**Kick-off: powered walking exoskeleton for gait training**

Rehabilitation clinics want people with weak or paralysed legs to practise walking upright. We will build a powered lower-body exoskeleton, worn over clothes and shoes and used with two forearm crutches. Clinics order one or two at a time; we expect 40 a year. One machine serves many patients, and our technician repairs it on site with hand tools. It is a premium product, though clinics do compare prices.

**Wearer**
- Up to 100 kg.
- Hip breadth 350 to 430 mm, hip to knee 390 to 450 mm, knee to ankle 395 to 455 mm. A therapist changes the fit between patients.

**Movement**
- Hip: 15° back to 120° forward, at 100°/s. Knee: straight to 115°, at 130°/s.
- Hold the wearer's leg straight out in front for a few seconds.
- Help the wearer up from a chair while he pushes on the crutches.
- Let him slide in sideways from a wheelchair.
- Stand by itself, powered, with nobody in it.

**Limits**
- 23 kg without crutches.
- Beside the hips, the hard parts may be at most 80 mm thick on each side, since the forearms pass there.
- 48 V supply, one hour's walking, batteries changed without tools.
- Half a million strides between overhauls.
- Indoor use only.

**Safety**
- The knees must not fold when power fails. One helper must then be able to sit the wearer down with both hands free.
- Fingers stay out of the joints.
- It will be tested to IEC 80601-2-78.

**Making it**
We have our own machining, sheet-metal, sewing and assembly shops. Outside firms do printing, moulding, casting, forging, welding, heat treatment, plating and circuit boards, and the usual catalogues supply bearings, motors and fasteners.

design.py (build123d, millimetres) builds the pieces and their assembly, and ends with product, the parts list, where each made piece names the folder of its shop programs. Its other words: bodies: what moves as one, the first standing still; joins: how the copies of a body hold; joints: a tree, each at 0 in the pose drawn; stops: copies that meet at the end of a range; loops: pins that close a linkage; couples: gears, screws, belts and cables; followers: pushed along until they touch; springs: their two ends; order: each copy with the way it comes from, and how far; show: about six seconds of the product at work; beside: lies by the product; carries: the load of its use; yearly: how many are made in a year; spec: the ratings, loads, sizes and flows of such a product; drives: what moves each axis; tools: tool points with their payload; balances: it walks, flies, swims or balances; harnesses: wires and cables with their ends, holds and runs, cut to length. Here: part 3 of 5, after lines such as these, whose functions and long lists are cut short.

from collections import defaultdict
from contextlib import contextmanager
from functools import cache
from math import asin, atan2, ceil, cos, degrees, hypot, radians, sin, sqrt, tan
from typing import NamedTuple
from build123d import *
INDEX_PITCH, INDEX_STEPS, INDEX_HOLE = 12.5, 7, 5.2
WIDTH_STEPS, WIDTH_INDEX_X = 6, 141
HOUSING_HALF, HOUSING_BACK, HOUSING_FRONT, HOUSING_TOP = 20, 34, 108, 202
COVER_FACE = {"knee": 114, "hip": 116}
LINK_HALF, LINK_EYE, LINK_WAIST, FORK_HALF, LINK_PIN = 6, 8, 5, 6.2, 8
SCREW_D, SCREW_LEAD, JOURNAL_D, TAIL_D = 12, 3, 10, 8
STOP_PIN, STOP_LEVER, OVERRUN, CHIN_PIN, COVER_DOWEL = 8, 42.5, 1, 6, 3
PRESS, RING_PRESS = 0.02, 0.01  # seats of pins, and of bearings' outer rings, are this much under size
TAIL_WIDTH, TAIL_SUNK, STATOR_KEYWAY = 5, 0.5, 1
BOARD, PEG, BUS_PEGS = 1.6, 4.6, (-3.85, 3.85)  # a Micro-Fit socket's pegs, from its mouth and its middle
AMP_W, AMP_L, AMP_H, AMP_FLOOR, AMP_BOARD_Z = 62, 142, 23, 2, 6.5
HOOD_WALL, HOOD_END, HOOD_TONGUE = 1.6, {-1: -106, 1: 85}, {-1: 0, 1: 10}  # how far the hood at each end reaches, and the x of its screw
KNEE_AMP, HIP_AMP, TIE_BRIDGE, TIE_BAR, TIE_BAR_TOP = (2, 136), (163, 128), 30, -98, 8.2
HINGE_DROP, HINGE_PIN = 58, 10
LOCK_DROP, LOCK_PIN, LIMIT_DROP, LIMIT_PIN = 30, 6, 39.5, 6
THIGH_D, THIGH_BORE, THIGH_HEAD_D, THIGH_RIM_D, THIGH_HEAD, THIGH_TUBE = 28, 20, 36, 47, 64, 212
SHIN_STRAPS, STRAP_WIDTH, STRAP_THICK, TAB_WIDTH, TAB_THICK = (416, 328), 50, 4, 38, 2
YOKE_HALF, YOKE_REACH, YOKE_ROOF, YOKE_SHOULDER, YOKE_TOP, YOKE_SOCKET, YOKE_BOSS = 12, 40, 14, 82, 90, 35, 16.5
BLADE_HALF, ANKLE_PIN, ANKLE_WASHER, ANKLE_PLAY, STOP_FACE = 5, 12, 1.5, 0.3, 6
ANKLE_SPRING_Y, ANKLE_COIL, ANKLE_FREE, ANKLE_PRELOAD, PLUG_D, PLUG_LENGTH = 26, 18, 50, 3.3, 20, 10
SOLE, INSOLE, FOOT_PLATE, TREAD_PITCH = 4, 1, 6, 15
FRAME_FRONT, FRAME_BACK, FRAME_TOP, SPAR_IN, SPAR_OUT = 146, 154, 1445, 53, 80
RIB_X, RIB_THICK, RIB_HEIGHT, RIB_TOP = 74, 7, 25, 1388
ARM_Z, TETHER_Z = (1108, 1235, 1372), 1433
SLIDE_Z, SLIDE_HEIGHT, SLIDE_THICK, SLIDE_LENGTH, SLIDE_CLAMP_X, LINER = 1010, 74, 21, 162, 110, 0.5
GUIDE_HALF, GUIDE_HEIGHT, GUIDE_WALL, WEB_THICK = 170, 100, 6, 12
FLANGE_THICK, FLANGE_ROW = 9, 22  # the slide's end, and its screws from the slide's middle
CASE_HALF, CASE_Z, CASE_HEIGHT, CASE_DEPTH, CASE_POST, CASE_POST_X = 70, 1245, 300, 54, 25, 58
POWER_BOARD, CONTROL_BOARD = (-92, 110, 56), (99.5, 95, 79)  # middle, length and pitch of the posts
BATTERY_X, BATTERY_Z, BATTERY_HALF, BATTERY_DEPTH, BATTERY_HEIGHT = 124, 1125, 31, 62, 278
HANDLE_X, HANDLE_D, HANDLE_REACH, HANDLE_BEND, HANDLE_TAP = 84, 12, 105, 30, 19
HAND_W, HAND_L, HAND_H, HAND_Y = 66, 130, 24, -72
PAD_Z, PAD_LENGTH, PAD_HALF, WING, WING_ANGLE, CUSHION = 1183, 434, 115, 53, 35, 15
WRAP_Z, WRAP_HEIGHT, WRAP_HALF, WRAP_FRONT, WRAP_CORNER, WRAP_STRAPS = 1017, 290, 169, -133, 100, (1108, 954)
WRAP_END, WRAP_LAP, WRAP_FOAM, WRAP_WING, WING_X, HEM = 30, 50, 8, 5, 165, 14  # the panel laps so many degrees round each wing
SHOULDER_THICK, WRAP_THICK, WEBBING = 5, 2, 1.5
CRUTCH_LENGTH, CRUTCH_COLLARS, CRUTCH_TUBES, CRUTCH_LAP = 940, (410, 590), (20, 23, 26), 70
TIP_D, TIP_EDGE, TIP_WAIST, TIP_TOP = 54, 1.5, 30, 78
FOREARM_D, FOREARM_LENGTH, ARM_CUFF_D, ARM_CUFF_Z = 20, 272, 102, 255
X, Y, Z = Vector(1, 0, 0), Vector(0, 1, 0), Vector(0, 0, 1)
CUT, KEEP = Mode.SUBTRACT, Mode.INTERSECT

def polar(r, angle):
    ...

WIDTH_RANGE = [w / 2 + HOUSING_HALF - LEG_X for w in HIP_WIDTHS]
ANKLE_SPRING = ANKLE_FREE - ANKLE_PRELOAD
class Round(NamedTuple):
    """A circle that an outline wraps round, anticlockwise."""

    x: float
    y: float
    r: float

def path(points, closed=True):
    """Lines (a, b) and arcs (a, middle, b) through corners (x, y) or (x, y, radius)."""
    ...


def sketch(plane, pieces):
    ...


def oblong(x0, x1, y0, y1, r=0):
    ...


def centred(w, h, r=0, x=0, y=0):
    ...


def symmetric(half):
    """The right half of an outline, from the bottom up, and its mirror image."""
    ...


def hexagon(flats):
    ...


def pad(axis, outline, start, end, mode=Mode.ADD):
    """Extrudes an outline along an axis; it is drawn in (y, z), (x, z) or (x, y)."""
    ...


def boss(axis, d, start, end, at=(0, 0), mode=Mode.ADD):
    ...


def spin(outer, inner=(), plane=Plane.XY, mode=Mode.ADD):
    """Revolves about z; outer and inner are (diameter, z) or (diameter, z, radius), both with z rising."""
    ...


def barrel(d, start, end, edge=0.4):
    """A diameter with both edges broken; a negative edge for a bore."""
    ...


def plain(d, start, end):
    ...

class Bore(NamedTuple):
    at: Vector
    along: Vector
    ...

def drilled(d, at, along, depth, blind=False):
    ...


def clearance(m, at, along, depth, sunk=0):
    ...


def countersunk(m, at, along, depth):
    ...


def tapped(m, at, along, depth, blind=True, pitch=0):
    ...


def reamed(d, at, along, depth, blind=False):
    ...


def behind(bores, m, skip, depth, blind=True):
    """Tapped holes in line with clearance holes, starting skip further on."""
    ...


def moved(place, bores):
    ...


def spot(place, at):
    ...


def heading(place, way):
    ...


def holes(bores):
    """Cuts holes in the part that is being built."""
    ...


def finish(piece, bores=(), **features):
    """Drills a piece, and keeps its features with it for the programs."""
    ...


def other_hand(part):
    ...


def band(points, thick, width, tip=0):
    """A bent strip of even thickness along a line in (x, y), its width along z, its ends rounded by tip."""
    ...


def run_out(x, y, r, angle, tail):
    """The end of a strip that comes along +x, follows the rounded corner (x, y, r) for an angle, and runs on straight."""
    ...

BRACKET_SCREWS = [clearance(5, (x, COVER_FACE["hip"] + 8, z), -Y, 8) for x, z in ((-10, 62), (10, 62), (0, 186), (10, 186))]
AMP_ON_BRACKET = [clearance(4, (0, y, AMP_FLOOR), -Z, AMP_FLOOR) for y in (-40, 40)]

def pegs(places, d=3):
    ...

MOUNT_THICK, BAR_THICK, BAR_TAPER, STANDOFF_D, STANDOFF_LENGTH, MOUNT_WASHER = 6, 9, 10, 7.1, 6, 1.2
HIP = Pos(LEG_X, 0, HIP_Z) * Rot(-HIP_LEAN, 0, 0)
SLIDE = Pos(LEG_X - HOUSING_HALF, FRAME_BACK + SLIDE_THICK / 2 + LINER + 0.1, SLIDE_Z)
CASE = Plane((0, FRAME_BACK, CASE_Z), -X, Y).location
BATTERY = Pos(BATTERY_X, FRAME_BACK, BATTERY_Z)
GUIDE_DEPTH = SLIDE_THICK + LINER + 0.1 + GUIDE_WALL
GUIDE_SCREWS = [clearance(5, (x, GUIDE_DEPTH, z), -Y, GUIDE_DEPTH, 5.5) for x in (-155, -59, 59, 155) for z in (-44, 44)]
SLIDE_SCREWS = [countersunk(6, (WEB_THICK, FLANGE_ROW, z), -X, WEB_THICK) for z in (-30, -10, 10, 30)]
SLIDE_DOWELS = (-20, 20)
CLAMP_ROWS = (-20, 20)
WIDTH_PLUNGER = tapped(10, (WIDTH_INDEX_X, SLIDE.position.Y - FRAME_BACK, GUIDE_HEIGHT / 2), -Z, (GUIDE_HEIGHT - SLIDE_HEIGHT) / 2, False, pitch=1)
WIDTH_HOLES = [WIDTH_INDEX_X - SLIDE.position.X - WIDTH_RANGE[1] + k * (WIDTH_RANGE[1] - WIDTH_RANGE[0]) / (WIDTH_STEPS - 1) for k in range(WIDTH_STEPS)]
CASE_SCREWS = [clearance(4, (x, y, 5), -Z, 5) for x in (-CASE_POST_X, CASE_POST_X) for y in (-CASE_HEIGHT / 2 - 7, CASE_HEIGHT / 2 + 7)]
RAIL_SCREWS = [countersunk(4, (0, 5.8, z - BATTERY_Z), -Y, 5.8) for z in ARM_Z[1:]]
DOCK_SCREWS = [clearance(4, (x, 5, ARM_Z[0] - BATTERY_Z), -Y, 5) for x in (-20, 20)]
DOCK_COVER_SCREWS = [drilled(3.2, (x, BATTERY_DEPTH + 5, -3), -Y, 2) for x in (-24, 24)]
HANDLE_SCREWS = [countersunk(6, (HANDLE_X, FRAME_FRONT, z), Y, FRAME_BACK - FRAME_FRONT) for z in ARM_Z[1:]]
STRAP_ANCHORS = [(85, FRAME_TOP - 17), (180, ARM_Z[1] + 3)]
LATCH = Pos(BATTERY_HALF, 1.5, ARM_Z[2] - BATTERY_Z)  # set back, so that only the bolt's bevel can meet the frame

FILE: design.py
RIB_SCREWS = [countersunk(4, (RIB_X, FRAME_FRONT, z), Y, FRAME_BACK - FRAME_FRONT) for z in (1070, 1084, 1140, 1215, 1295, 1380)]
RIB_FOOT_SCREW = [clearance(4, (RIB_X, FRAME_BACK + GUIDE_DEPTH + 7, SLIDE_Z - 44), -Y, 7)]
PAD_ANCHORS = [(62, 985), (98, 1052), (66, 1165), (98, ARM_Z[2])]
SACRAL_Z, SACRAL_THICK = PAD_Z - PAD_LENGTH / 2 - 42, 3
SACRAL_SCREWS = [countersunk(3, (way * x, FRAME_FRONT - SACRAL_THICK, SACRAL_Z + z), Y, SACRAL_THICK) for way in (1, -1) for x, z in ((30, -30), (54, 26))]
RESISTOR = CASE * Pos(0, ARM_Z[1] - CASE_Z, 1)
RESISTOR_SCREWS = [clearance(3, (way * 19.85, way * 10.7, 2.5), -Z, 2.5) for way in (1, -1)]
TRUNK_CLIP = (24, -44)


def board_posts(board):
    return [(x, y * board[2] / 2) for x in (-CASE_POST_X, CASE_POST_X) for y in (-1, 1)]


CASE_POSTS = [(x, board[0] + y) for board in (POWER_BOARD, CONTROL_BOARD) for x, y in board_posts(board)]


def make_torso_frame():
    low, high, thick = SLIDE_Z - GUIDE_HEIGHT / 2 - 2, SLIDE_Z + GUIDE_HEIGHT / 2 + 2, FRAME_BACK - FRAME_FRONT
    arm = lambda z, reach, half=10: [(SPAR_OUT, z - half - 2, 8), (reach, z - half, 6), (reach, z + half, 6), (SPAR_OUT, z + half + 2, 8)]
    half = [(45, low - 70, 14), (62, low, 8), (GUIDE_HALF - 6, low, 6), (GUIDE_HALF - 6, high, 6), (SPAR_OUT + 6, high, 8),
            *arm(ARM_Z[0], 152, 8), *arm(ARM_Z[1], 192, 11), *arm(ARM_Z[2], 169), (SPAR_OUT, FRAME_TOP - 30, 8), (102, FRAME_TOP - 30, 6), (102, FRAME_TOP, 14)]
    resistor = [s.at for s in moved(RESISTOR, RESISTOR_SCREWS)]
    with BuildPart() as piece:
        pad("y", symmetric(half), FRAME_FRONT, FRAME_BACK)
        for z0, z1 in ((low + 15, high - 15), (high + 4, ARM_Z[1] - 6), (ARM_Z[1] + 6, FRAME_TOP - 24)):
            pad("y", oblong(-SPAR_IN, SPAR_IN, z0, z1, 12), FRAME_FRONT, FRAME_BACK, CUT)
        for way in (1, -1):
            pad("y", centred(84, SLIDE_HEIGHT - 11, 10, way * 112, SLIDE_Z), FRAME_FRONT, FRAME_BACK, CUT)
        for at in resistor:
            pad("y", [Round(at.X, at.Z, 5), Round(at.X, ARM_Z[1], 5)], FRAME_FRONT, FRAME_BACK)
        pad("y", symmetric([(36, low - 58, 8), (50, low, 8)]), FRAME_FRONT, FRAME_BACK, CUT)
        through = lambda m, x, z: tapped(m, (x, FRAME_BACK, z), -Y, thick, False)
        left = [through(4, BATTERY_X + s.at.X, BATTERY_Z + s.at.Z) for s in RAIL_SCREWS + DOCK_SCREWS] + [through(5, *a) for a in STRAP_ANCHORS + PAD_ANCHORS]
        left += [*HANDLE_SCREWS, *RIB_SCREWS, drilled(6.5, spot(BATTERY * LATCH, (5, -LATCH.position.Y, 0)), -Y, thick)]
        right = [b._replace(at=Vector(-b.at.X, b.at.Y, b.at.Z)) for b in left]
        middle = [through(5, s.at.X, SLIDE_Z + s.at.Z) for s in GUIDE_SCREWS] + [through(4, s.at.X, CASE_Z + s.at.Y) for s in CASE_SCREWS] + [through(3, x, CASE_Z + y) for x, y in CASE_POSTS]
        return finish(piece, left + right + middle + [through(3, at.X, at.Z) for at in resistor + [s.at for s in SACRAL_SCREWS]] + [clearance(8, (0, FRAME_BACK, TETHER_Z), -Y, thick)])


def make_frame_rib():
    """Stands on edge behind each spar of the frame and reaches over the pelvis guide: it takes a hip's torque up to the shoulders.."""
    over, knee, foot = FRAME_BACK + GUIDE_DEPTH, SLIDE_Z + GUIDE_HEIGHT / 2 + 5.5, RIB_FOOT_SCREW[0].at
    outline = [(over, foot.Z - 6), (foot.Y, foot.Z - 6, 2), (foot.Y, foot.Z + 7, 10), (over + 21, knee + 12, 20), (FRAME_BACK + RIB_HEIGHT, knee + 32, 12), (FRAME_BACK + RIB_HEIGHT, knee + 75, 50), (FRAME_BACK + 8, RIB_TOP, 3),
               (FRAME_BACK, RIB_TOP), (FRAME_BACK, knee), (over, knee, 5.2)]
    with BuildPart() as piece:
        pad("x", outline, -RIB_THICK / 2, RIB_THICK / 2)
        threads = [b._replace(blind=False, depth=RIB_HEIGHT) if b.at.Z > ARM_Z[1] else b for b in behind(RIB_SCREWS, 4, FRAME_BACK - FRAME_FRONT, 9.5)]
        return finish(piece, moved(Pos(-RIB_X, 0, 0), threads + RIB_FOOT_SCREW))


def make_pelvis_guide():
    with BuildPart() as piece:
        pad("y", centred(2 * GUIDE_HALF, GUIDE_HEIGHT, 6), 0, GUIDE_DEPTH)
        pad("y", centred(3 * GUIDE_HALF, SLIDE_HEIGHT + 2 * LINER + 0.15), 0, GUIDE_DEPTH - GUIDE_WALL, CUT)
        pad("y", symmetric([(56, -SLIDE_HEIGHT / 2, 20), (80, -28, 10), (80, 28, 10), (56, SLIDE_HEIGHT / 2, 20)]), 0, GUIDE_DEPTH, CUT)
        for way in (1, -1):
            for x, z, length in ((114, -44, 66), (106, 44, 50)):
                pad("y", centred(length, 7, 3.5, way * x, z), 0, GUIDE_DEPTH - GUIDE_WALL, CUT)
            pad("y", centred(68, 18, 8, way * 124), 0, GUIDE_DEPTH, CUT)
            for z in CLAMP_ROWS:
                pad("y", centred(WIDTH_RANGE[1] - WIDTH_RANGE[0] + 8.1, 8.5, 4, way * (SLIDE_CLAMP_X + sum(WIDTH_RANGE) / 2), z), 0, GUIDE_DEPTH, CUT)
        plungers = [WIDTH_PLUNGER, *moved(Pos(-2 * WIDTH_INDEX_X, 0, 0), [WIDTH_PLUNGER])]
        return finish(piece, GUIDE_SCREWS + plungers + [tapped(4, (way * x, GUIDE_DEPTH, TRUNK_CLIP[1]), -Y, 11) for way in (1, -1) for x in (TRUNK_CLIP[0], RIB_X)])


def make_hip_slide():
    """An index plunger sets it, and two screws draw its bare back onto the guide. Turned over, it serves the other side.."""
    clamp = SLIDE_CLAMP_X - SLIDE.position.X
    with BuildPart() as piece:
        pad("y", [(-SLIDE_LENGTH, -SLIDE_HEIGHT / 2, 4), (0, -SLIDE_HEIGHT / 2), (0, SLIDE_HEIGHT / 2), (-SLIDE_LENGTH, SLIDE_HEIGHT / 2, 4)], -SLIDE_THICK / 2, SLIDE_THICK / 2)
        for x0, x1 in ((5 - SLIDE_LENGTH, clamp - 8), (clamp + 8, -22)):
            pad("y", oblong(x0, x1, 7 - SLIDE_HEIGHT / 2, SLIDE_HEIGHT / 2 - 7, 9.5), -SLIDE_THICK / 2, SLIDE_THICK / 2 - 2, CUT)
        pad("y", oblong(-FLANGE_THICK, 0, -SLIDE_HEIGHT / 2, SLIDE_HEIGHT / 2), 0, FLANGE_ROW + 7)
        dowels = [reamed(5 - PRESS, (0, FLANGE_ROW, z), -X, FLANGE_THICK) for z in SLIDE_DOWELS]
        index = [drilled(INDEX_HOLE, (x, 0, way * SLIDE_HEIGHT / 2), -Z * way, 8, True) for way in (1, -1) for x in WIDTH_HOLES]
        return finish(piece, behind(SLIDE_SCREWS, 6, WEB_THICK, FLANGE_THICK, False) + dowels + index + [tapped(8, (clamp, SLIDE_THICK / 2, z), -Y, SLIDE_THICK, False) for z in CLAMP_ROWS])


def make_slide_liner():
    """PTFE bearing tape over the slide's edges and front, so that it doesn't cock and jam under the leg's weight. None lies under the clamp.."""
    clamp = SLIDE_CLAMP_X - SLIDE.position.X
    with BuildPart() as piece:
        pad("x", centred(SLIDE_THICK + 2 * LINER, SLIDE_HEIGHT + 2 * LINER, LINER), 4 - SLIDE_LENGTH, -8)
        pad("x", centred(SLIDE_THICK, SLIDE_HEIGHT), -SLIDE_LENGTH, 0, CUT)
        pad("x", oblong(SLIDE_THICK / 2 - 1, SLIDE_THICK, -SLIDE_HEIGHT, SLIDE_HEIGHT), -SLIDE_LENGTH, 0, CUT)
        for x0, x1 in ((-SLIDE_LENGTH, clamp - 8), (clamp + 8, 0)):
            pad("x", oblong(-SLIDE_THICK, 0, 7 - SLIDE_HEIGHT / 2, SLIDE_HEIGHT / 2 - 7), x0, x1, CUT)
        for x in WIDTH_HOLES:
            boss("z", INDEX_HOLE + 1, -SLIDE_HEIGHT, SLIDE_HEIGHT, (x, 0), CUT)
    return piece.part


HIP_AMP_PLACE = Plane((WEB_THICK - HOUSING_HALF, *HIP_AMP), Y, X).location


@cache
def make_left_hip_bracket():
    face = COVER_FACE["hip"]
    with BuildPart() as piece:
        pad("x", oblong(face, face + 8, 54, 194), -HOUSING_HALF, HOUSING_HALF)
        pad("x", [(face, 67), (face + 8, 67), (face + 8, 72, 3.5), (173, 80, 8), (173, 176, 8), (face + 22, 194, 8), (face, 194)], -HOUSING_HALF, WEB_THICK - HOUSING_HALF)
        pad("y", oblong(WEB_THICK + 2 - HOUSING_HALF, HOUSING_HALF + 30, 76, 172, 20), face, face + 8, CUT)
        slide = moved(HIP.inverse() * SLIDE, SLIDE_SCREWS + [drilled(5.1, (WEB_THICK, FLANGE_ROW, z), -X, WEB_THICK) for z in SLIDE_DOWELS])
        return finish(piece, BRACKET_SCREWS + slide + behind(moved(HIP_AMP_PLACE, AMP_ON_BRACKET), 4, AMP_FLOOR, WEB_THICK, False))


def make_right_hip_bracket():
    return other_hand(make_left_hip_bracket())


def make_case_floor():
    with BuildPart() as piece:
        pad("z", centred(2 * CASE_HALF, CASE_HEIGHT + 28, 8), 0, 1)
        return finish(piece, [clearance(4, (s.at.X, s.at.Y, 1), -Z, 1) for s in CASE_SCREWS] + [clearance(3, (x, y, 1), -Z, 1) for x, y in CASE_POSTS] + moved(CASE.inverse() * RESISTOR * Pos(0, 0, -2), RESISTOR_SCREWS))


def make_brake_resistor():  # the case's floor and the frame are its heat sink
    with BuildPart() as piece:
        pad("x", symmetric([(14.5, 0), (14.5, 2.5), (7, 2.5), (7, 15, 3)]), -24.5, 24.5)
        for y in (-3, 0, 3):
            pad("x", centred(1.2, 3, 0, y, 15), -25, 25, CUT)
        holes(RESISTOR_SCREWS)
    return piece.part


CASE_DECK = 1 + CASE_POST + BOARD
TRUNK_SOCKET_X, HAND_SOCKET_X, BATTERY_SOCKET_Y, CRUTCH_SOCKET_X = 36, -30, -134, 30
SOCKET_HOODS = [Pos(x, end * CASE_HEIGHT / 2, 0) * Rot(0, 0, 90 - 90 * end) for x, end in ((-TRUNK_SOCKET_X, -1), (TRUNK_SOCKET_X, -1), (HAND_SOCKET_X, 1), (CRUTCH_SOCKET_X, 1))]
SOCKET_HOOD_SCREW = [drilled(3.2, (0, -4.5, CASE_DEPTH + 2), -Z, 2)]
STOP_AT, ROCKER_AT = (-50, 20), (50, 20)


def make_case_cover():
    wall, half = 2.2, CASE_HEIGHT / 2
    with BuildPart() as room:
        pad("z", centred(2 * (CASE_HALF - wall), CASE_HEIGHT - 2 * wall, 6), 1, CASE_DEPTH - wall)
        fillet(room.faces().sort_by(Axis.Z)[-1].edges(), 5)
    with BuildPart() as piece:
        pad("z", centred(2 * CASE_HALF, CASE_HEIGHT, 8.2), 1, CASE_DEPTH)
        fillet(piece.faces().sort_by(Axis.Z)[-1].edges(), 7.2)
        for screw in CASE_SCREWS:
            pad("z", centred(14, 18, 3, screw.at.X, screw.at.Y - 2 * (1 if screw.at.Y > 0 else -1)), 1, 5)
        add(room.part, mode=CUT)
        pilots = [drilled(2.2, spot(hood, SOCKET_HOOD_SCREW[0].at - Z * 2), -Z, 9) for hood in SOCKET_HOODS]
        for pilot in pilots:
            pad("z", centred(10, 9, 1, pilot.at.X, pilot.at.Y), CASE_DEPTH - 9, CASE_DEPTH)
        bottom = HAND_Y - HAND_L / 2  # holster
        pad("y", symmetric([(HAND_W / 2 + 3, CASE_DEPTH - 1), (HAND_W / 2 + 3, CASE_DEPTH + HAND_H + 3.5, 3)]), bottom - 2.5, bottom + 45)
        pad("y", oblong(-HAND_W / 2 - 0.5, HAND_W / 2 + 0.5, CASE_DEPTH, CASE_DEPTH + HAND_H + 1), bottom, bottom + 45, CUT)
        pad("z", oblong(-26, 26, bottom + 24, bottom + 55, 6), CASE_DEPTH + HAND_H, CASE_DEPTH + HAND_H + 4, CUT)  # leaves the keys free
        for way in (1, -1):
            pad("y", centred(21, 14, 1, way * TRUNK_SOCKET_X, CASE_DECK + 5), -half, 4 - half, CUT)
            pad("x", centred(14, 11, 1, BATTERY_SOCKET_Y, CASE_DECK + 3), way * (CASE_HALF - 4), way * CASE_HALF, CUT)
            for k in range(6):
                pad("z", centred(36, 3, 1.5, way * 28, 70 + 10 * k), CASE_DEPTH - 4, CASE_DEPTH, CUT)  # vents
        pad("y", centred(13, 14, 1, HAND_SOCKET_X, CASE_DECK + 5), half - 4, half, CUT)
        pad("y", centred(11, 10, 1, CRUTCH_SOCKET_X, CASE_DECK + 3.5), half - 4, half, CUT)
        boss("z", 16.3, CASE_DEPTH - 4, CASE_DEPTH, STOP_AT, CUT)
        pad("z", centred(19.3, 13, 0, *ROCKER_AT), CASE_DEPTH - 4, CASE_DEPTH, CUT)
        return finish(piece, CASE_SCREWS + pilots)

def make_socket_hood():
    """Covers a plug on the case and its cores, as far as the cable's jacket.."""
    foot, top, half, reach = CASE_DECK - 3, CASE_DEPTH + 2, 13.5, 32
    with BuildPart() as piece:
        pad("x", [(0, foot), (reach, foot), (reach, CASE_DECK + 17, 4), (8, top, 8), (0, top)], -half, half)
        pad("x", [(0, foot), (reach - 2, foot), (reach - 2, CASE_DECK + 15.7, 2), (7.5, top - 2, 6), (0, top - 2)], HOOD_WALL - half, half - HOOD_WALL, CUT)
        pad("y", [Round(0, z, 6) for z in (foot, CASE_DECK + 8)], reach - 3, reach, CUT)
        pad("z", centred(10, 12, 2, 0, -3), CASE_DEPTH, top)
        return finish(piece, SOCKET_HOOD_SCREW)


def case_board(board, sockets):
    with BuildPart() as piece:
        pad("z", centred(2 * CASE_HALF - 7, board[1], 6), 0, BOARD)
        pegs(sockets)
        return finish(piece, [drilled(3.2, (x, y, BOARD), -Z, BOARD) for x, y in board_posts(board)])


def make_power_board():
    return case_board(POWER_BOARD, [(way * TRUNK_SOCKET_X + x, PEG - POWER_BOARD[1] / 2) for way in (1, -1) for x in BUS_PEGS])


def make_controller_board():
    return case_board(CONTROL_BOARD, [(HAND_SOCKET_X, CONTROL_BOARD[1] / 2 - PEG)])


def make_stop_button():
    with BuildPart() as piece:
        spin([*plain(15, -28, -12), *plain(16, -12, 0), *plain(22, 0, 4), *plain(14, 4, 10), (29, 11), (29, 17), (22, 20)])
    return piece.part


def make_power_switch():
    with BuildPart() as piece:
        pad("z", centred(7.8, 4.8), -17, -11)
        pad("z", centred(19, 12.7), -11, 0)
        pad("z", centred(21, 15), 0, 2)
        pad("y", [(-8.3, 2), (8.3, 2), (8.3, 5), (-8.3, 3)], -5, 5)
    return piece.part


CELLS_Y, CELL_D, CELLS_HEIGHT, CASE_WALL = 33.8, 18.6, 268, 2.2  # 18650 cells
LEAD_IN, LID_LUG = 2, 8
LID_SCREWS = [[drilled(3.2, (way * BATTERY_HALF, y, BATTERY_HEIGHT - LID_LUG / 2), -X * way, CASE_WALL + 0.1) for y in (11, 53)] for way in (1, -1)]
LATCH_SCREWS = [drilled(3.2, (3, 11, z), -X, 3) for z in (-19, 19)]


def make_battery_case():
    inner, slot_top = BATTERY_HALF - CASE_WALL, ARM_Z[2] - BATTERY_Z + 18
    with BuildPart() as piece:
        pad("z", oblong(-BATTERY_HALF, BATTERY_HALF, 0.3, BATTERY_DEPTH, 5), 0, BATTERY_HEIGHT)
        chamfer(piece.faces().sort_by(Axis.Z)[0].edges(), LEAD_IN)
        pad("z", symmetric([(13, 8), (13, 2.5), (inner, 2.5, 3), (inner, BATTERY_DEPTH - CASE_WALL, 3)]), 3, BATTERY_HEIGHT, CUT)
        latch = moved(LATCH, LATCH_SCREWS)
        for way in (1, -1):
            pad("z", centred(9, 9, 3, way * 25.5, latch[0].at.Y), latch[0].at.Z - 6, BATTERY_HEIGHT - LID_LUG - 0.3)  # for the latch's screws
        pad("z", symmetric([(6.3, 0), (6.3, 2.5), (10.3, 2.5), (10.3, 6.1)]), 0, slot_top, CUT)  # slot for the rail
        pad("y", symmetric([(10.3 + LEAD_IN, 0), (10.3, 3 * LEAD_IN)]), 0, 6.1, CUT)  # its flared mouth
        pad("y", symmetric([(10.3, 3 * LEAD_IN), (6.3, 7 * LEAD_IN)]), 0, 3, CUT)
        pad("x", [(6, 0), (6.1 + LEAD_IN, 0), (6.1, 2 * LEAD_IN), (6, 2 * LEAD_IN)], -10.3, 10.3, CUT)
        pad("z", centred(16.6, 30.6, 1, 0, CELLS_Y), 0, 3, CUT)
        pilots = [drilled(2.2, (way * BATTERY_HALF, s.at.Y, s.at.Z), -X * way, 8, True) for way in (1, -1) for s in latch]
        return finish(piece, pilots + LID_SCREWS[0] + LID_SCREWS[1])


def make_battery_lid():
    with BuildPart() as piece:
        pad("z", oblong(-BATTERY_HALF, BATTERY_HALF, 0.3, BATTERY_DEPTH, 5), BATTERY_HEIGHT, BATTERY_HEIGHT + 3)
        chamfer(piece.faces().sort_by(Axis.Z)[-1].edges(), 1)
        spin(plain(40, 3 + CELLS_HEIGHT, BATTERY_HEIGHT), plain(36, 3 + CELLS_HEIGHT, BATTERY_HEIGHT), Plane((0, CELLS_Y, 0)))  # holds the cells down
        pilots = [drilled(2.2, s.at + s.along * (CASE_WALL + 0.05), s.along, LID_LUG) for row in LID_SCREWS for s in row]
        for middle in (p.at + p.along * LID_LUG / 2 for p in pilots):
            pad("z", centred(LID_LUG, 7, 1, middle.X, middle.Y), BATTERY_HEIGHT - LID_LUG, BATTERY_HEIGHT)
        return finish(piece, pilots)


def make_cell_pack():
    with BuildPart() as piece:
        pad("z", [Round(*polar(CELL_D, a), CELL_D / 2) for a in range(0, 360, 60)], 3, 3 + CELLS_HEIGHT)
        pad("z", centred(16, 30, 1), 0, 3)
        for y in (-8, 8):
            pad("z", centred(8, 1.6, 0, 0, y), 0, 9, CUT)
    return piece.part


def make_dock_contact():
    with BuildPart() as piece:
        pad("z", centred(22, 36, 2), -2, 0)
        pad("z", centred(16, 30, 1), -20, -2)
        pad("x", symmetric([(15, -11), (15.8, -6.1)]), -3, 3)  # barbs
        for y in (-8, 8):
            pad("z", centred(7.6, 1.6, 0, 0, y), 0, 8)
    return piece.part


def make_battery_dock():
    with BuildPart() as piece:
        pad("x", [(0, -28), (40, -28, 6), (BATTERY_DEPTH + 3, -8, 4), (BATTERY_DEPTH + 3, 10), (0, 10)], -BATTERY_HALF - 3, BATTERY_HALF + 3)
        pad("z", oblong(-BATTERY_HALF - 0.4, BATTERY_HALF + 0.4, -1, BATTERY_DEPTH + 0.4), 0, 10, CUT)
        chamfer([e for e in piece.faces().sort_by(Axis.Z)[-1].edges() if abs(e.center().X) < BATTERY_HALF + 1 and e.center().Y < BATTERY_DEPTH + 1], LEAD_IN - 0.4)
        pad("x", oblong(5, 80, -30, -6), -BATTERY_HALF, BATTERY_HALF, CUT)
        pad("x", oblong(18, 46, -21, -7, 4), -40, 40, CUT)  # the leads' way out
        pad("z", centred(22.3, 36.3, 2, 0, CELLS_Y), -2, 0, CUT)
        pad("z", centred(16.3, 30.3, 1, 0, CELLS_Y), -6, 0, CUT)
        return finish(piece, DOCK_SCREWS + [drilled(2.2, s.at - Y * 2, -Y, 9, True) for s in DOCK_COVER_SCREWS])


@cache
def make_left_dock_cover():
    """Closes the back of the dock, and reaches over the pack's leads and their plug to the case.."""
    back, side, case, front = BATTERY_DEPTH + 3, BATTERY_HALF + 3, CASE_HALF - BATTERY_X + 0.4, 31
    inside = [(front, -28.3), (40.2, -28.3, 6), (back, -8.4, 4)]
    with BuildPart() as piece:
        pad("x", [(front, -30.3), (41, -30.3, 8), (back + 2, -9.4, 6), (back + 2, 2, 1), (front, 2)], case, side)
        pad("x", [*inside, (back, 2), (front, 2)], -side - 0.4, side, CUT)
        pad("x", [*inside, (back, 0), (front, 0)], case + HOOD_WALL, 0, CUT)
        pad("x", oblong(front, CASE_DECK + 13, -24, -4), case, 0, CUT)
        return finish(piece, DOCK_COVER_SCREWS)


def make_right_dock_cover():
    return other_hand(make_left_dock_cover())


def make_battery_rail():
    low, tip = RAIL_SCREWS[0].at.Z - 10, RAIL_SCREWS[1].at.Z + 16
    with BuildPart() as piece:
        pad("z", symmetric([(6, 0), (6, 2.8), (10, 2.8), (10, 5.8)]), low, tip)
        pad("y", symmetric([(10, low), (10, tip - 12), (4, tip, 3)]), 0, 6, KEEP)  # its pointed top finds the pack's slot
        pad("y", oblong(-3.5, 3.5, low + 20, tip - 26, 3.5), 0, 6, CUT)
        return finish(piece, RAIL_SCREWS)


def make_latch_body():
    with BuildPart() as piece:
        pad("x", oblong(3, 37, -24, 24, 3), 0, 3)
        pad("x", oblong(3, 37, -14, 14, 3), 3, 10)
        pad("x", oblong(8, 29, -8, 8), 1.5, 10, CUT)
        boss("y", 5.1, 0, 9, (5, 0), CUT)
        holes(LATCH_SCREWS)
    return piece.part


def latch_bolt(way):
    """Its bevel looks down, and rides over the frame as the pack goes in."""
    with BuildPart() as piece:
        pad("x", oblong(8, 22, -7.95, 7.95), 1.55, 13)
        boss("y", 5, -5, 8, (5, 0))
        pad("x", [(-6, 3 * way), (-6, -3 * way), (0.6, -3 * way)][::way], 0, 10, CUT)
    return piece.part


def make_left_latch_bolt():
    return latch_bolt(1)


def make_right_latch_bolt():
    return latch_bolt(-1)


def make_handle():
    span = ARM_Z[2] - ARM_Z[1]
    line = path([(0, 0), (HANDLE_REACH, 0, HANDLE_BEND), (HANDLE_REACH, span, HANDLE_BEND), (0, span)], closed=False)
    with BuildPart() as piece:
        with BuildLine():
            for stretch in line:
                Line(*stretch) if len(stretch) == 2 else ThreePointArc(*stretch)
        with BuildSketch(Plane.YZ):
            Circle(HANDLE_D / 2)
        sweep()
        return finish(piece, [tapped(6, (0, y, 0), X, HANDLE_TAP) for y in (0, span)])


def make_tether_eye():
    with BuildPart() as piece:
        spin([*plain(8, -17, 0), (24, 0), (24, 6), (14, 11)])
        with Locations(Pos(0, 0, 24) * Rot(90, 0, 0)):
            Torus(17, 4.5)
    return piece.part


HAND_SPLIT, HAND_BOARD_Z, DISPLAY_Y, BUZZER_Y = 9, 7.4, 22, -48
HAND_POSTS = [(x, y) for x in (-24, 24) for y in (-55, 55)]
HAND_SCREWS = [Bore(Vector(x, y, 0), Z, 3.2, HAND_BOARD_Z, seat=(6.5, 3)) for x, y in HAND_POSTS]
HAND_KEYS = [(x, y) for x in (-16, 0, 16) for y in (-8, -28)]


def make_handheld_back():
    with BuildPart() as piece:
        pad("z", centred(HAND_W, HAND_L, 9), 0, HAND_SPLIT)
        fillet(piece.faces().sort_by(Axis.Z)[0].edges(), 3)
        pad("z", centred(HAND_W - 4, HAND_L - 4, 7), 2, HAND_SPLIT, CUT)
        for post in [*HAND_POSTS, (-8, -18), (8, -18)]:
            boss("z", 9.5 if post in HAND_POSTS else 4, 2, HAND_BOARD_Z, post)
        return finish(piece, HAND_SCREWS)


def make_handheld_front():
    with BuildPart() as piece:
        pad("z", centred(HAND_W, HAND_L, 9), HAND_SPLIT, HAND_H)
        fillet(piece.faces().sort_by(Axis.Z)[-1].edges(), 3)
        pad("z", centred(HAND_W - 4, HAND_L - 4, 7), HAND_SPLIT, HAND_H - 2, CUT)
        for post in HAND_POSTS:
            boss("z", 7, HAND_SPLIT, HAND_H - 2, post)
        pad("z", centred(44, 26, 1, 0, DISPLAY_Y), HAND_H - 2, HAND_H, CUT)
        for k in range(3):  # sound slots
            pad("z", centred(14, 2, 1, 0, BUZZER_Y + 4 * k), HAND_H - 2, HAND_H, CUT)
        pad("y", oblong(-6.5, 6.5, HAND_SPLIT, HAND_SPLIT + 11), HAND_L / 2 - 3, HAND_L / 2, CUT)
        return finish(piece, [drilled(2.2, (x, y, HAND_SPLIT), Z, 9, True) for x, y in HAND_POSTS] + [Bore(Vector(x, y, HAND_H), -Z, 8, 2, sink=10) for x, y in HAND_KEYS])


def make_handheld_board():
    with BuildPart() as piece:
        pad("z", centred(HAND_W - 6, HAND_L - 6, 6), 0, BOARD)
        pegs([(0, HAND_L / 2 - 3 - PEG)])
        return finish(piece, [drilled(3.2, (x, y, 0), Z, BOARD) for x, y in HAND_POSTS])


def make_key_switch():
    """Its cap stands proud of the front, and its rubber flange seals the hole from behind.."""
    under = HAND_H - 2 - HAND_SPLIT
    with BuildPart() as piece:
        pad("z", centred(6, 6), 0, 3.5)
        spin([*plain(3.5, 3.5, under - 3), *plain(7, under - 3, under - 1), *plain(11, under - 1, under), (7.5, under), (7.5, under + 4, 1), (4, under + 4)])
    return piece.part


def make_display():
    with BuildPart() as piece:
        pad("z", centred(50, 34), 8, 12.6)
        pad("z", centred(10, 2.5, 0, 0, 15), 0, 8)
    return piece.part


# Soft goods

BACKING_Y = FRAME_FRONT - 1.5


def on_wing(along, back=0):
    """A point of the back pad's left wing, or behind it."""
    (u, v), (p, q) = polar(along, -WING_ANGLE), polar(back, 90 - WING_ANGLE)
    return PAD_HALF + u + p, BACKING_Y + v + q


def make_back_pad():
    x, y = on_wing(WING)
    with BuildPart() as piece:
        strip = band([(-x, y), (-PAD_HALF, BACKING_Y, 30), (PAD_HALF, BACKING_Y, 30), (x, y)], 3, PAD_LENGTH, 20)
        return finish(piece, [clearance(5, (way * x, FRAME_FRONT, z - PAD_Z), -Y, 3) for x, z in PAD_ANCHORS for way in (1, -1)], **strip)


def cushion(outline):
    with BuildPart() as piece:
        pad("y", outline, -CUSHION, 0)
        return finish(piece)


def make_back_cushion():
    return cushion(centred(2 * PAD_HALF - 16, PAD_LENGTH / 3 - 4, 10))


def make_wing_cushion():
    return cushion(centred(WING - 12, PAD_LENGTH / 3 - 4, 16))


SACRAL_OUTLINE = symmetric([(62, -40, 22), (82, 40, 8)])


def make_sacral_plate():
    """Backs the whole of the sacral cushion, and bridges the frame's lower loop."""
    with BuildPart() as piece:
        pad("y", [(x, SACRAL_Z + z, r) for x, z, r in SACRAL_OUTLINE], FRAME_FRONT - SACRAL_THICK, FRAME_FRONT)
        pad("y", centred(172, 20, 4, 0, SACRAL_Z + 30), FRAME_FRONT - SACRAL_THICK, FRAME_FRONT)  # ears
        return finish(piece, SACRAL_SCREWS)


def make_sacral_cushion():
    return cushion(SACRAL_OUTLINE)


def wrap_line(out):
    return [(WRAP_HALF + out, WRAP_FRONT - out, WRAP_CORNER + out)]


def wrap_layer(n):
    """How far the middle of the nth layer of webbing stands off the wrap's middle."""
    return (WRAP_THICK + WEBBING) / 2 + (n - 1) * (WEBBING + 0.05)


def belly_layer(out, thick, height, tip=0, end=WRAP_END):
    with BuildPart() as piece:
        strip = band(symmetric([(WRAP_HALF + out, end), *wrap_line(out)])[::-1], thick, height, tip)
        return finish(piece, **strip)


def make_torso_wrap():
    """The binder's face: one panel over the whole belly. It laps 145 over each wing on hook and loop, for waists of 850 to 1200 round."""
    return belly_layer(0, WRAP_THICK, WRAP_HEIGHT, 12)


def make_wrap_pad():
    """Lines the panel, and stands past its hems as a soft edge."""
    return belly_layer(-(WRAP_THICK + WRAP_FOAM) / 2, WRAP_FOAM, WRAP_HEIGHT + 10, 16)


def make_wrap_binding():
    return belly_layer(WRAP_THICK, WRAP_THICK, HEM, end=WRAP_END - 12)


def make_wrap_wing():
    """Sewn to the back pad."""
    start, out = on_wing(18, 1.5 + WRAP_WING / 2), -(WRAP_THICK + WRAP_WING) / 2 - WRAP_FOAM
    flank = [(WRAP_HALF + out, WRAP_END + 6, 20), (WING_X, WRAP_END + 34, 20), (WING_X, start[1] - (WING_X - start[0]) * tan(radians(WING_ANGLE)), 8)]
    with BuildPart() as piece:
        x, y, r = wrap_line(out)[0]
        tongue = [(-v, -u, *rest) for u, v, *rest in run_out(-y, -x, r - 2, WRAP_LAP, 4)]
        strip = band([*tongue[::-1], *flank, start], WRAP_WING, WRAP_HEIGHT - 20, 3)
        return finish(piece, **strip)


RING_X, RING_HALF, RING_BAR = 46, 13, 4
CINCH_END, PULL_RING, PULL_WIRE = -55, 36, 3
RING_UNDER = WRAP_FRONT - wrap_layer(1)
RING_OVER, RING_LOOP = RING_UNDER - RING_BAR - WEBBING, (RING_BAR + WEBBING) / 2


def round_bar(bar, way):
    """Webbing that comes along the wrap, turns back round a ring's bar, and lies down on itself."""
    turn = bar + way * RING_LOOP
    return [(turn, RING_UNDER, RING_LOOP), (turn, RING_OVER, RING_LOOP), (bar - way * 3, RING_OVER, 3), (bar - way * 8.5, WRAP_FRONT - wrap_layer(2), 3)]


def from_wing(way):
    """Webbing that is sewn to a wing, and comes forward over the panel."""
    x, out = WING_X + (WRAP_WING + WEBBING) / 2, wrap_layer(1)
    return [(way * u, *rest) for u, *rest in ((x, WRAP_END + 78), (x, WRAP_END + 34, 20), (WRAP_HALF + out, WRAP_END + 3, 20), *wrap_line(out))]


def make_wrap_strap():
    """Doubled through its ring."""
    over = run_out(*wrap_line(wrap_layer(2))[0], 15, 8)
    with BuildPart() as piece:
        strip = band([*from_wing(1), *round_bar(RING_X + RING_HALF - RING_BAR / 2, -1), *over], WEBBING, STRAP_WIDTH, 5)
        return finish(piece, **strip)


def make_cinch_strap():
    """Comes from the other wing, is drawn tight through the ring, and holds on hook and loop anywhere along itself."""
    with BuildPart() as piece:
        strip = band([*from_wing(-1), *round_bar(RING_X - RING_HALF + RING_BAR / 2, 1), (CINCH_END, WRAP_FRONT - wrap_layer(2))], WEBBING, STRAP_WIDTH, 12)
        return finish(piece, **strip)


def make_pull_ring():
    with BuildPart() as piece:
        Torus((PULL_RING - PULL_WIRE) / 2, PULL_WIRE / 2)
    return piece.part


def make_d_ring():
    reach, wide = RING_HALF - RING_BAR / 2, STRAP_WIDTH / 2 + RING_BAR / 2 + 2.5
    with BuildPart() as piece:
        with BuildLine():
            for stretch in path([(-reach, -wide, 2.5), (reach, -wide, 4.5), (reach, wide, 4.5), (-reach, wide, 2.5)]):
                Line(*stretch) if len(stretch) == 2 else ThreePointArc(*stretch)
        with BuildSketch(Plane((-reach, 0), z_dir=Y)):
            Circle(RING_BAR / 2)
        sweep()
    return piece.part


STRAP_Y, WEBBING_Y = FRAME_FRONT - SHOULDER_THICK / 2, FRAME_FRONT - WEBBING / 2
UNDER_ARM = Plane((STRAP_ANCHORS[1][0], 45, 1219), (0, *polar(1, -9)), X)  # the strap's adjuster: x toward the frame, y up
PAD_END, SEWN_BAR = -22, -13  # from the adjuster's middle bar
on_line = lambda x: tuple(UNDER_ARM.from_local_coords((x, 0)))[1:]
SHOULDER_LINE = path([(STRAP_Y, FRAME_TOP - 36), (STRAP_Y, 1492, 40), (-42, 1528, 80), (-122, 1430, 90), (-100, 1300, 90), (*on_line(-81), 80), on_line(PAD_END)], closed=False)
# Middle and width of the padded strap, in x, at the ends of its straights and arcs
SHOULDER_ROWS = [(85, 44), (85, 44), (92, 56), (122, 60), (142, 60), (154, 58), (165, 56), (174, 50), (179, 44), (180, 40), (180, 34), (180, 30)]


@cache
def make_left_shoulder_strap():
    with BuildPart() as piece:
        for stretch, first, last in zip(SHOULDER_LINE, SHOULDER_ROWS, SHOULDER_ROWS[1:]):
            edge = Edge.make_line(*stretch) if len(stretch) == 2 else Edge.make_three_point_arc(*stretch)
            sections = []
            for t in (0, 1) if len(stretch) == 2 else (0, 0.2, 0.4, 0.6, 0.8, 1):
                x, wide = (a + (b - a) * t for a, b in zip(first, last))
                sections.append(sketch(Plane((x, (edge @ t).X, (edge @ t).Y), X, (0, (edge % t).X, (edge % t).Y)), path(centred(wide, SHOULDER_THICK))))
            loft(sections)
        return finish(piece, [drilled(8.5, (x, FRAME_FRONT - SHOULDER_THICK, z), Y, SHOULDER_THICK) for x, z in STRAP_ANCHORS[:1]])


def make_right_shoulder_strap():
    return other_hand(make_left_shoulder_strap())


CHEST = 4  # a straight of SHOULDER_LINE


def on_shoulder_strap(straight, x):
    a, b = SHOULDER_LINE[straight]
    along = Vector(0, (b - a).X, (b - a).Y).normalized()
    return Plane(Vector(x, (a + b).X / 2, (a + b).Y / 2), X, along.cross(X)).offset(SHOULDER_THICK / 2)


def make_strap_adjuster():
    """Ladder lock: the pad hangs on its first bar, the webbing turns round the second, and its lip grips the tail.."""
    with BuildPart() as piece:
        for way in (1, -1):
            pad("z", [Round(SEWN_BAR, 0, 4), Round(14, -2.5, 4)], way * 13, way * 16)
        boss("z", SHOULDER_THICK, -13, 13, (SEWN_BAR, 0))
        boss("z", RING_BAR, -13, 13)
        pad("z", oblong(8, 15, -6, -RING_BAR / 2 - WEBBING, 0.8), -13, 13)
    return piece.part


def hairpin(bar, d, upper, lower):
    """A line of webbing that comes along -x, and goes back round a bar."""
    r = (d + WEBBING) / 2
    return [*upper, (bar - r, r, r), (bar - r, -r, r), *lower]


def make_adjuster_loop():  # sewn to both faces of the pad's end
    r, reach = (SHOULDER_THICK + WEBBING) / 2, SEWN_BAR - PAD_END + 25
    with BuildPart() as piece:
        strip = band(hairpin(0, SHOULDER_THICK, [(reach, r)], [(reach, -r)]), WEBBING, 25)
        return finish(piece, **strip)


def make_shoulder_webbing():
    """From the frame through the adjuster; a pull on its tail shortens the shoulder strap."""
    (x, z), r = STRAP_ANCHORS[1], RING_LOOP
    anchor, end = (UNDER_ARM.to_local_coords(Vector(x, WEBBING_Y, z + up)) for up in (0, 14))
    up = (end - anchor).normalized()
    corner = anchor + up * (r - anchor.Y) / up.Y
    with BuildPart() as piece:
        strip = band(hairpin(0, RING_BAR, [(end.X, end.Y), (corner.X, r, 12)], [(26, -r, 10), (44, -42)]), WEBBING, 25, 3)
        return finish(piece, [clearance(5, anchor + Z.cross(up) * WEBBING, up.cross(Z), 2 * WEBBING)], **strip)


def make_sternum_strap():
    with BuildPart() as piece:
        pad("z", centred(156, 25, 4), 0, 2)
        return finish(piece)


def make_sternum_tail():
    with BuildPart() as piece:
        pad("z", centred(20, 60, 4), 0, 2)
        return finish(piece)


def make_sternum_buckle():
    with BuildPart() as piece:
        pad("z", centred(62, 32, 6), 0, 9)
        chamfer(piece.faces().sort_by(Axis.Z)[-1].edges(), 2)
        for way in (1, -1):
            boss("z", 20, 0, 9, (6, way * 22), CUT)
            pad("z", centred(3.5, 26, 1, way * 25), 0, 9, CUT)
        pad("y", centred(36, 5, 1, 0, 4.5), -16, 16, CUT)
        for way in (1, -1):
            pad("z", centred(32, 4, 1.5, -3, way * 13), 2.5, 6.5)  # prongs
    return piece.part


GRIP = Plane((0, 0, CRUTCH_LENGTH), Y, (cos(radians(33)), 0, sin(radians(33))))
FOREARM = Plane((0, 0, CRUTCH_LENGTH), Y, (-sin(radians(12)), 0, cos(radians(12))))
GRIP_LENGTH, GRIP_START, GRIP_STEM = 150, 35, 24
# Material, finish and grams
CRUTCH_PARTS = {"Crutch": ("aluminium 6061-T6", "black paint", 300), "Crutch slider": ("aluminium 6061-T6", "black paint", 75), "Crutch leg": ("aluminium 6061-T6", "black paint", 105),
                "Crutch grip": ("rubber", "black rubber", 55), "Crutch cuff": ("PA6", "black plastic", 55)}


def make_crutch():
    """The upper tube with its clamp collar, the grip's stem and the forearm tube."""
    bore, d, collar_z = *CRUTCH_TUBES[1:], CRUTCH_COLLARS[1]
    with BuildPart() as piece:
        spin([*barrel(32, collar_z - 14, collar_z + 14, 2), *plain(d, collar_z + 14, CRUTCH_LENGTH - 35), *barrel(37, CRUTCH_LENGTH - 35, CRUTCH_LENGTH + 28, 3)])
        spin([*plain(24, 0, 165), *barrel(32, 165, 195, 2), *plain(FOREARM_D, 195, FOREARM_LENGTH)], plane=FOREARM)
        spin(plain(GRIP_STEM, 0, GRIP_LENGTH - 12), plane=GRIP)
        boss("z", bore, collar_z - 14, CRUTCH_LENGTH - 35, mode=CUT)
        for z in range(collar_z + 45, CRUTCH_LENGTH - 90, 25):  # the holes that set its length
            boss("y", 7, -d, d, (0, z), CUT)
    return piece.part


def make_crutch_slider():
    """The middle tube: its collar clamps the leg, and its spring buttons stand in the upper tube's holes."""
    (bore, d, outer), (low, high) = CRUTCH_TUBES, CRUTCH_COLLARS
    with BuildPart() as piece:
        spin([*barrel(29, low - 12, low + 12, 2), *plain(d - 0.02, low + 12, high + CRUTCH_LAP)], plain(bore, low - 12, high + CRUTCH_LAP))
        boss("y", 6.8, -outer / 2 - 1.5, outer / 2 + 1.5, (0, high + 45))
    return piece.part


def make_crutch_leg():
    ends = TIP_WAIST, CRUTCH_COLLARS[0] + CRUTCH_LAP
    with BuildPart() as piece:
        spin(barrel(CRUTCH_TUBES[0] - 0.02, *ends), plain(CRUTCH_TUBES[0] - 3, *ends))
    return piece.part


def make_crutch_tip():
    """A cone on the leg, a waist that flexes, and a foot that flares to a flat sole with two rings of tread."""
    tread = [p for r in (9, 18) for p in ((r - 1.5, 0), (r - 1, 1.5), (r + 1, 1.5), (r + 1.5, 0))]
    foot = [(TIP_D / 2, 0, TIP_EDGE), (TIP_D / 2, 5), (24, TIP_WAIST - 1.5, 1), (20.5, TIP_WAIST - 1), (20.5, TIP_WAIST + 1)]
    cone, socket_r = [(24, TIP_WAIST + 1.5, 1), (21, TIP_WAIST + 17, 60), (13.5, TIP_TOP, 1)], CRUTCH_TUBES[0] / 2 - 0.25  # stretched over the leg
    with BuildPart() as piece:
        revolve(sketch(Plane.XZ, path([(0, 0), *tread, *foot, *cone, (socket_r, TIP_TOP), (socket_r, TIP_WAIST), (0, TIP_WAIST)])), Axis.Z)
    return piece.part


def make_crutch_grip():
    with BuildPart() as piece:
        spin([(30, GRIP_START), (37, GRIP_START + 4, 2), (31, 50, 12), (35, 95, 200), (31, GRIP_LENGTH - 14, 6), (36, GRIP_LENGTH - 9), (36, GRIP_LENGTH, 3)], plane=GRIP)
        spin(plain(GRIP_STEM, 0, GRIP_LENGTH - 12), plane=GRIP, mode=CUT)
    return piece.part


def make_crutch_cuff():
    """Open at the front, so that the arm comes free in a fall."""
    ring = Plane(FOREARM.from_local_coords((0, -(ARM_CUFF_D + FOREARM_D) / 2 + 1, ARM_CUFF_Z)), Y, FOREARM.z_dir)
    with BuildPart() as piece:
        spin(barrel(ARM_CUFF_D, -19, 19, 1), barrel(ARM_CUFF_D - 8, -19, 19, -1), ring)
        spin(barrel(FOREARM_D + 7, ARM_CUFF_Z - 24, FOREARM_LENGTH + 4, 1.5), plane=FOREARM)
        spin(plain(FOREARM_D, 0, FOREARM_LENGTH), plane=FOREARM, mode=CUT)
        with Locations(ring.location * Pos(0, -ARM_CUFF_D / 2, 0)):
            Box(26, 20, 50, mode=CUT)
    return piece.part


def make_step_button():
    with BuildPart() as piece:
        pad("z", centred(46, 42, 9), -10, 24)
        chamfer(piece.faces().sort_by(Axis.Z)[-1].edges(), 4)
        boss("z", 35.94, -10, 0, mode=CUT)
        boss("z", 16, 24, 27)
    return piece.part


# ---------------------------------------------------------------- standard parts


@cache
def make_screw(standard, m, length):
    head, high, key = {"ISO4762": ({3: 5.5, 4: 7, 5: 8.5, 6: 10, 8: 13}.get(m), m, {3: 2.5, 4: 3, 5: 4, 6: 5, 8: 6}.get(m)),
                       "ISO7380": (1.9 * m, 0.55 * m, {3: 2, 4: 2.5, 5: 3}.get(m)),
                       "ISO10642": (2.24 * m, 0, {3: 2, 4: 2.5, 5: 3, 6: 4}.get(m)),
                       "ISO4026": (m, 0, m / 2),
                       "TAPPING": (5.6, 2.2, 0)}[standard]
    crown = {"ISO4762": [(m, 0), (head, 0), (head, 0.9 * high), (0.9 * head, high)], "ISO10642": [(m, -0.62 * m), (head, 0)], "ISO4026": [(m, 0)]}
    dome = [(m, 0), (head, 0), (head, 0.15 * high), (0.9 * head, 0.4 * high), (0.7 * head, 0.75 * high), (0.45 * head, high)]
    with BuildPart() as piece:
        spin([(0.78 * m, -length), (m, 0.11 * m - length), *crown.get(standard, dome)])
        for recess in [hexagon(key)] if key else [centred(2.8, 0.6), centred(0.6, 2.8)]:
            pad("z", recess, high - 0.42 * m, high, CUT)
    return piece.part


@cache
def make_ring(bore, d, length):
    """Bearing rings, bushes, washers and the magnet ring."""
    with BuildPart() as piece:
        spin(barrel(d, 0, length, 0.3) if length > 4 else plain(d, 0, length), barrel(bore, 0, length, -0.3) if length > 4 else plain(bore, 0, length))
    return piece.part


def make_tail_ring(outer):
    race = lambda play: [(10.6 + play, 0), (10.6 + play, 1.5), (12.6 + play, TAIL_WIDTH / 2), (10.6 + play, TAIL_WIDTH - 1.5), (10.6 + play, TAIL_WIDTH)]
    with BuildPart() as piece:
        spin(*((barrel(16, 0, TAIL_WIDTH, 0.3), race(0.1)) if outer else (race(0), barrel(TAIL_D, 0, TAIL_WIDTH, -0.3))))
    return piece.part


def make_nut(m, flats, height):
    with BuildPart() as piece:
        pad("z", hexagon(flats), 0, height)
        boss("z", m, 0, height, mode=CUT)
    return piece.part


@cache
def make_pin(d, length):
    with BuildPart() as piece:
        spin(barrel(d, 0, length, 0.05 * d))
    return piece.part


LINK_PIN_LENGTH = 24
DOWELS = {"Link pin": (LINK_PIN, LINK_PIN_LENGTH), "Hinge pin": (HINGE_PIN, 40), "Ankle pin": (ANKLE_PIN, 2 * YOKE_HALF), "Limit pin": (LIMIT_PIN, THIGH_HEAD_D), "Slide dowel": (5, 16),
          "Stop pin": (STOP_PIN, 2 * HOUSING_HALF), "Chin pin": (CHIN_PIN, 2 * HOUSING_HALF), "Cover dowel": (COVER_DOWEL, 10)}


def make_dowel(name):
    d, length = DOWELS[name]
    return make_pin(d + 0.01, length)  # ISO 8734, m6


def make_bush(bore, d, length):
    return make_ring(bore + 0.05, d + 0.05, length)  # wrapped, over size until it is pressed in


def make_ankle_spring():
    with BuildPart() as piece:
        spin(plain(ANKLE_COIL, 0, ANKLE_SPRING), plain(ANKLE_COIL / 2, 0, ANKLE_SPRING))
    return piece.part


def make_standoff():
    """Clinched flush with the shell, so that nothing stands toward the shin."""
    with BuildPart() as piece:
        spin(plain(STANDOFF_D, 0, STANDOFF_LENGTH), plain(4, 0, STANDOFF_LENGTH))
    return piece.part


def make_plate_nut():
    with BuildPart() as piece:
        spin([*plain(10, 0, 1), *plain(6, 1, FOOT_PLATE)], plain(4, 0, FOOT_PLATE))
    return piece.part


def make_insert():
    with BuildPart() as piece:
        spin(plain(4, -4, 0), plain(3, -4, 0))
    return piece.part


def make_spacer(length):
    with BuildPart() as piece:
        pad("z", hexagon(5.5), 0, length)
        boss("z", 3, -6, 0)
        boss("z", 3, length - 6, length, mode=CUT)
    return piece.part


CABLE_D, CLIP_REACH = 7, 12


def make_cable_clip():
    with BuildPart() as piece:
        pad("y", oblong(-5, CLIP_REACH, 0, 2), -5, 5)
        boss("y", CABLE_D + 2.4, -5, 5, (CLIP_REACH, CABLE_D / 2 + 1.3))
        boss("y", CABLE_D, -5, 5, (CLIP_REACH, CABLE_D / 2 + 1.3), CUT)
        boss("z", 4.3, 0, 2, mode=CUT)
    return piece.part


# ---------------------------------------------------------------- where each copy goes, in the order of assembly
# Limbs are laid out for the left side; on_side("right") mirrors their places.

PLACES, BODIES, STEPS, JOINS = defaultdict(list), defaultdict(list), [[]], []
JOINTS, STOPS, LOOPS, COUPLES, FOLLOWERS, SPRINGS, DRIVES = [], [], [], [], [], [], []
SIDE, COPY = [""], {}
THROUGH = Rot(180, 0, 0)


@contextmanager
def on_side(side):
    SIDE.append(side)
    yield -1 if side == "right" else 1
    SIDE.pop()


def sided(name):
    return name if name == "torso" else f"{SIDE[-1]} {name}".strip()


def flipped(v):
    v = Vector(v)
    return Vector(-v.X if SIDE[-1] == "right" else v.X, v.Y, v.Z)


def xyz(v):
    return [round(n, 5) + 0 for n in flipped(v)]


def facing(at, up):
    return Plane(Vector(at), z_dir=up).location


def copy(name, place, body, mirror_in="x"):
    """One more copy of a piece; mirror_in is the piece's own axis of symmetry, which turns round on the right side."""
    name, frame = name.replace("Left", SIDE[-1].title()), Plane(place)
    x, z = (flipped(v) * (-1 if SIDE[-1] == "right" and mirror_in == axis else 1) for v, axis in ((frame.x_dir, "x"), (frame.z_dir, "z")))
    PLACES[name].append(Plane(flipped(frame.origin), x, z).location)
    BODIES[sided(body)].append(f"{name}-{len(PLACES[name])}")
    COPY[sided(name)] = BODIES[sided(body)][-1]
    return COPY[sided(name)]


def step(copies, way=None, travel=0, **how):
    STEPS[-1].append({"put": copies, **how, **({"from": xyz(way), "travel": travel} if travel else {})})
    return copies


def put(name, place, body, way, travel, mirror_in="x", **joined):
    """Fits one copy; joined: press=..., glue=... and so on, with a copy or several."""
    return join(step([copy(name, place, body, mirror_in)], way, travel)[0], joined)


def wind(name, place, body, how="wound", **joined):
    """Lays a strap in place."""
    return join(step([copy(name, place, body, "z")], in_place=how)[0], joined)


def join(new, joined):
    JOINS.extend([new, other, kind] for kind, others in joined.items() for other in ([others] if isinstance(others, str) else others))
    return new


def screws(name, place, bores, body, travel=40):
    seats = [place * facing(b.at + b.along * b.seat[1], -b.along) for b in bores]
    sunk = [Pos(0, 0, (2.24 * int(name.split("M")[-1][0]) - b.sink) / 2 if b.sink else 0) for b in bores]
    return step([copy(name, seat * down, body) for seat, down in zip(seats, sunk)], heading(place, -bores[0].along), travel)


@contextmanager
def built_aside(name, way, travel):
    STEPS.append([])
    yield
    steps = STEPS.pop()
    STEPS[-1].append({"group": sided(name), "steps": steps})
    step(["@" + sided(name)], way, travel)


def joint(name, kind, on, moves, at, axis, **more):
    axis = Vector(axis) * (-1 if kind == "hinge" and SIDE[-1] == "right" else 1)
    JOINTS.append({"name": sided(name), "type": kind, "on": sided(on), "moves": sided(moves), "at": xyz(at), "axis": xyz(axis), **more})


def foot_raised():
    return {sided("hip"): 45, sided("knee"): 60}


def stops(name, ends, a, b):
    STOPS.extend({"joint": sided(name), "at": end, "between": [a, b]} for end in ends)


def bearing(name, place, shaft_body, seat, seat_body, travel, inset=0):
    _, outer = step([copy(name + " inner ring", place, shaft_body), copy(name + " outer ring", place * Pos(0, 0, inset), seat_body)], heading(place, Z), travel)
    if seat:
        JOINS.append([outer, seat, "press"])
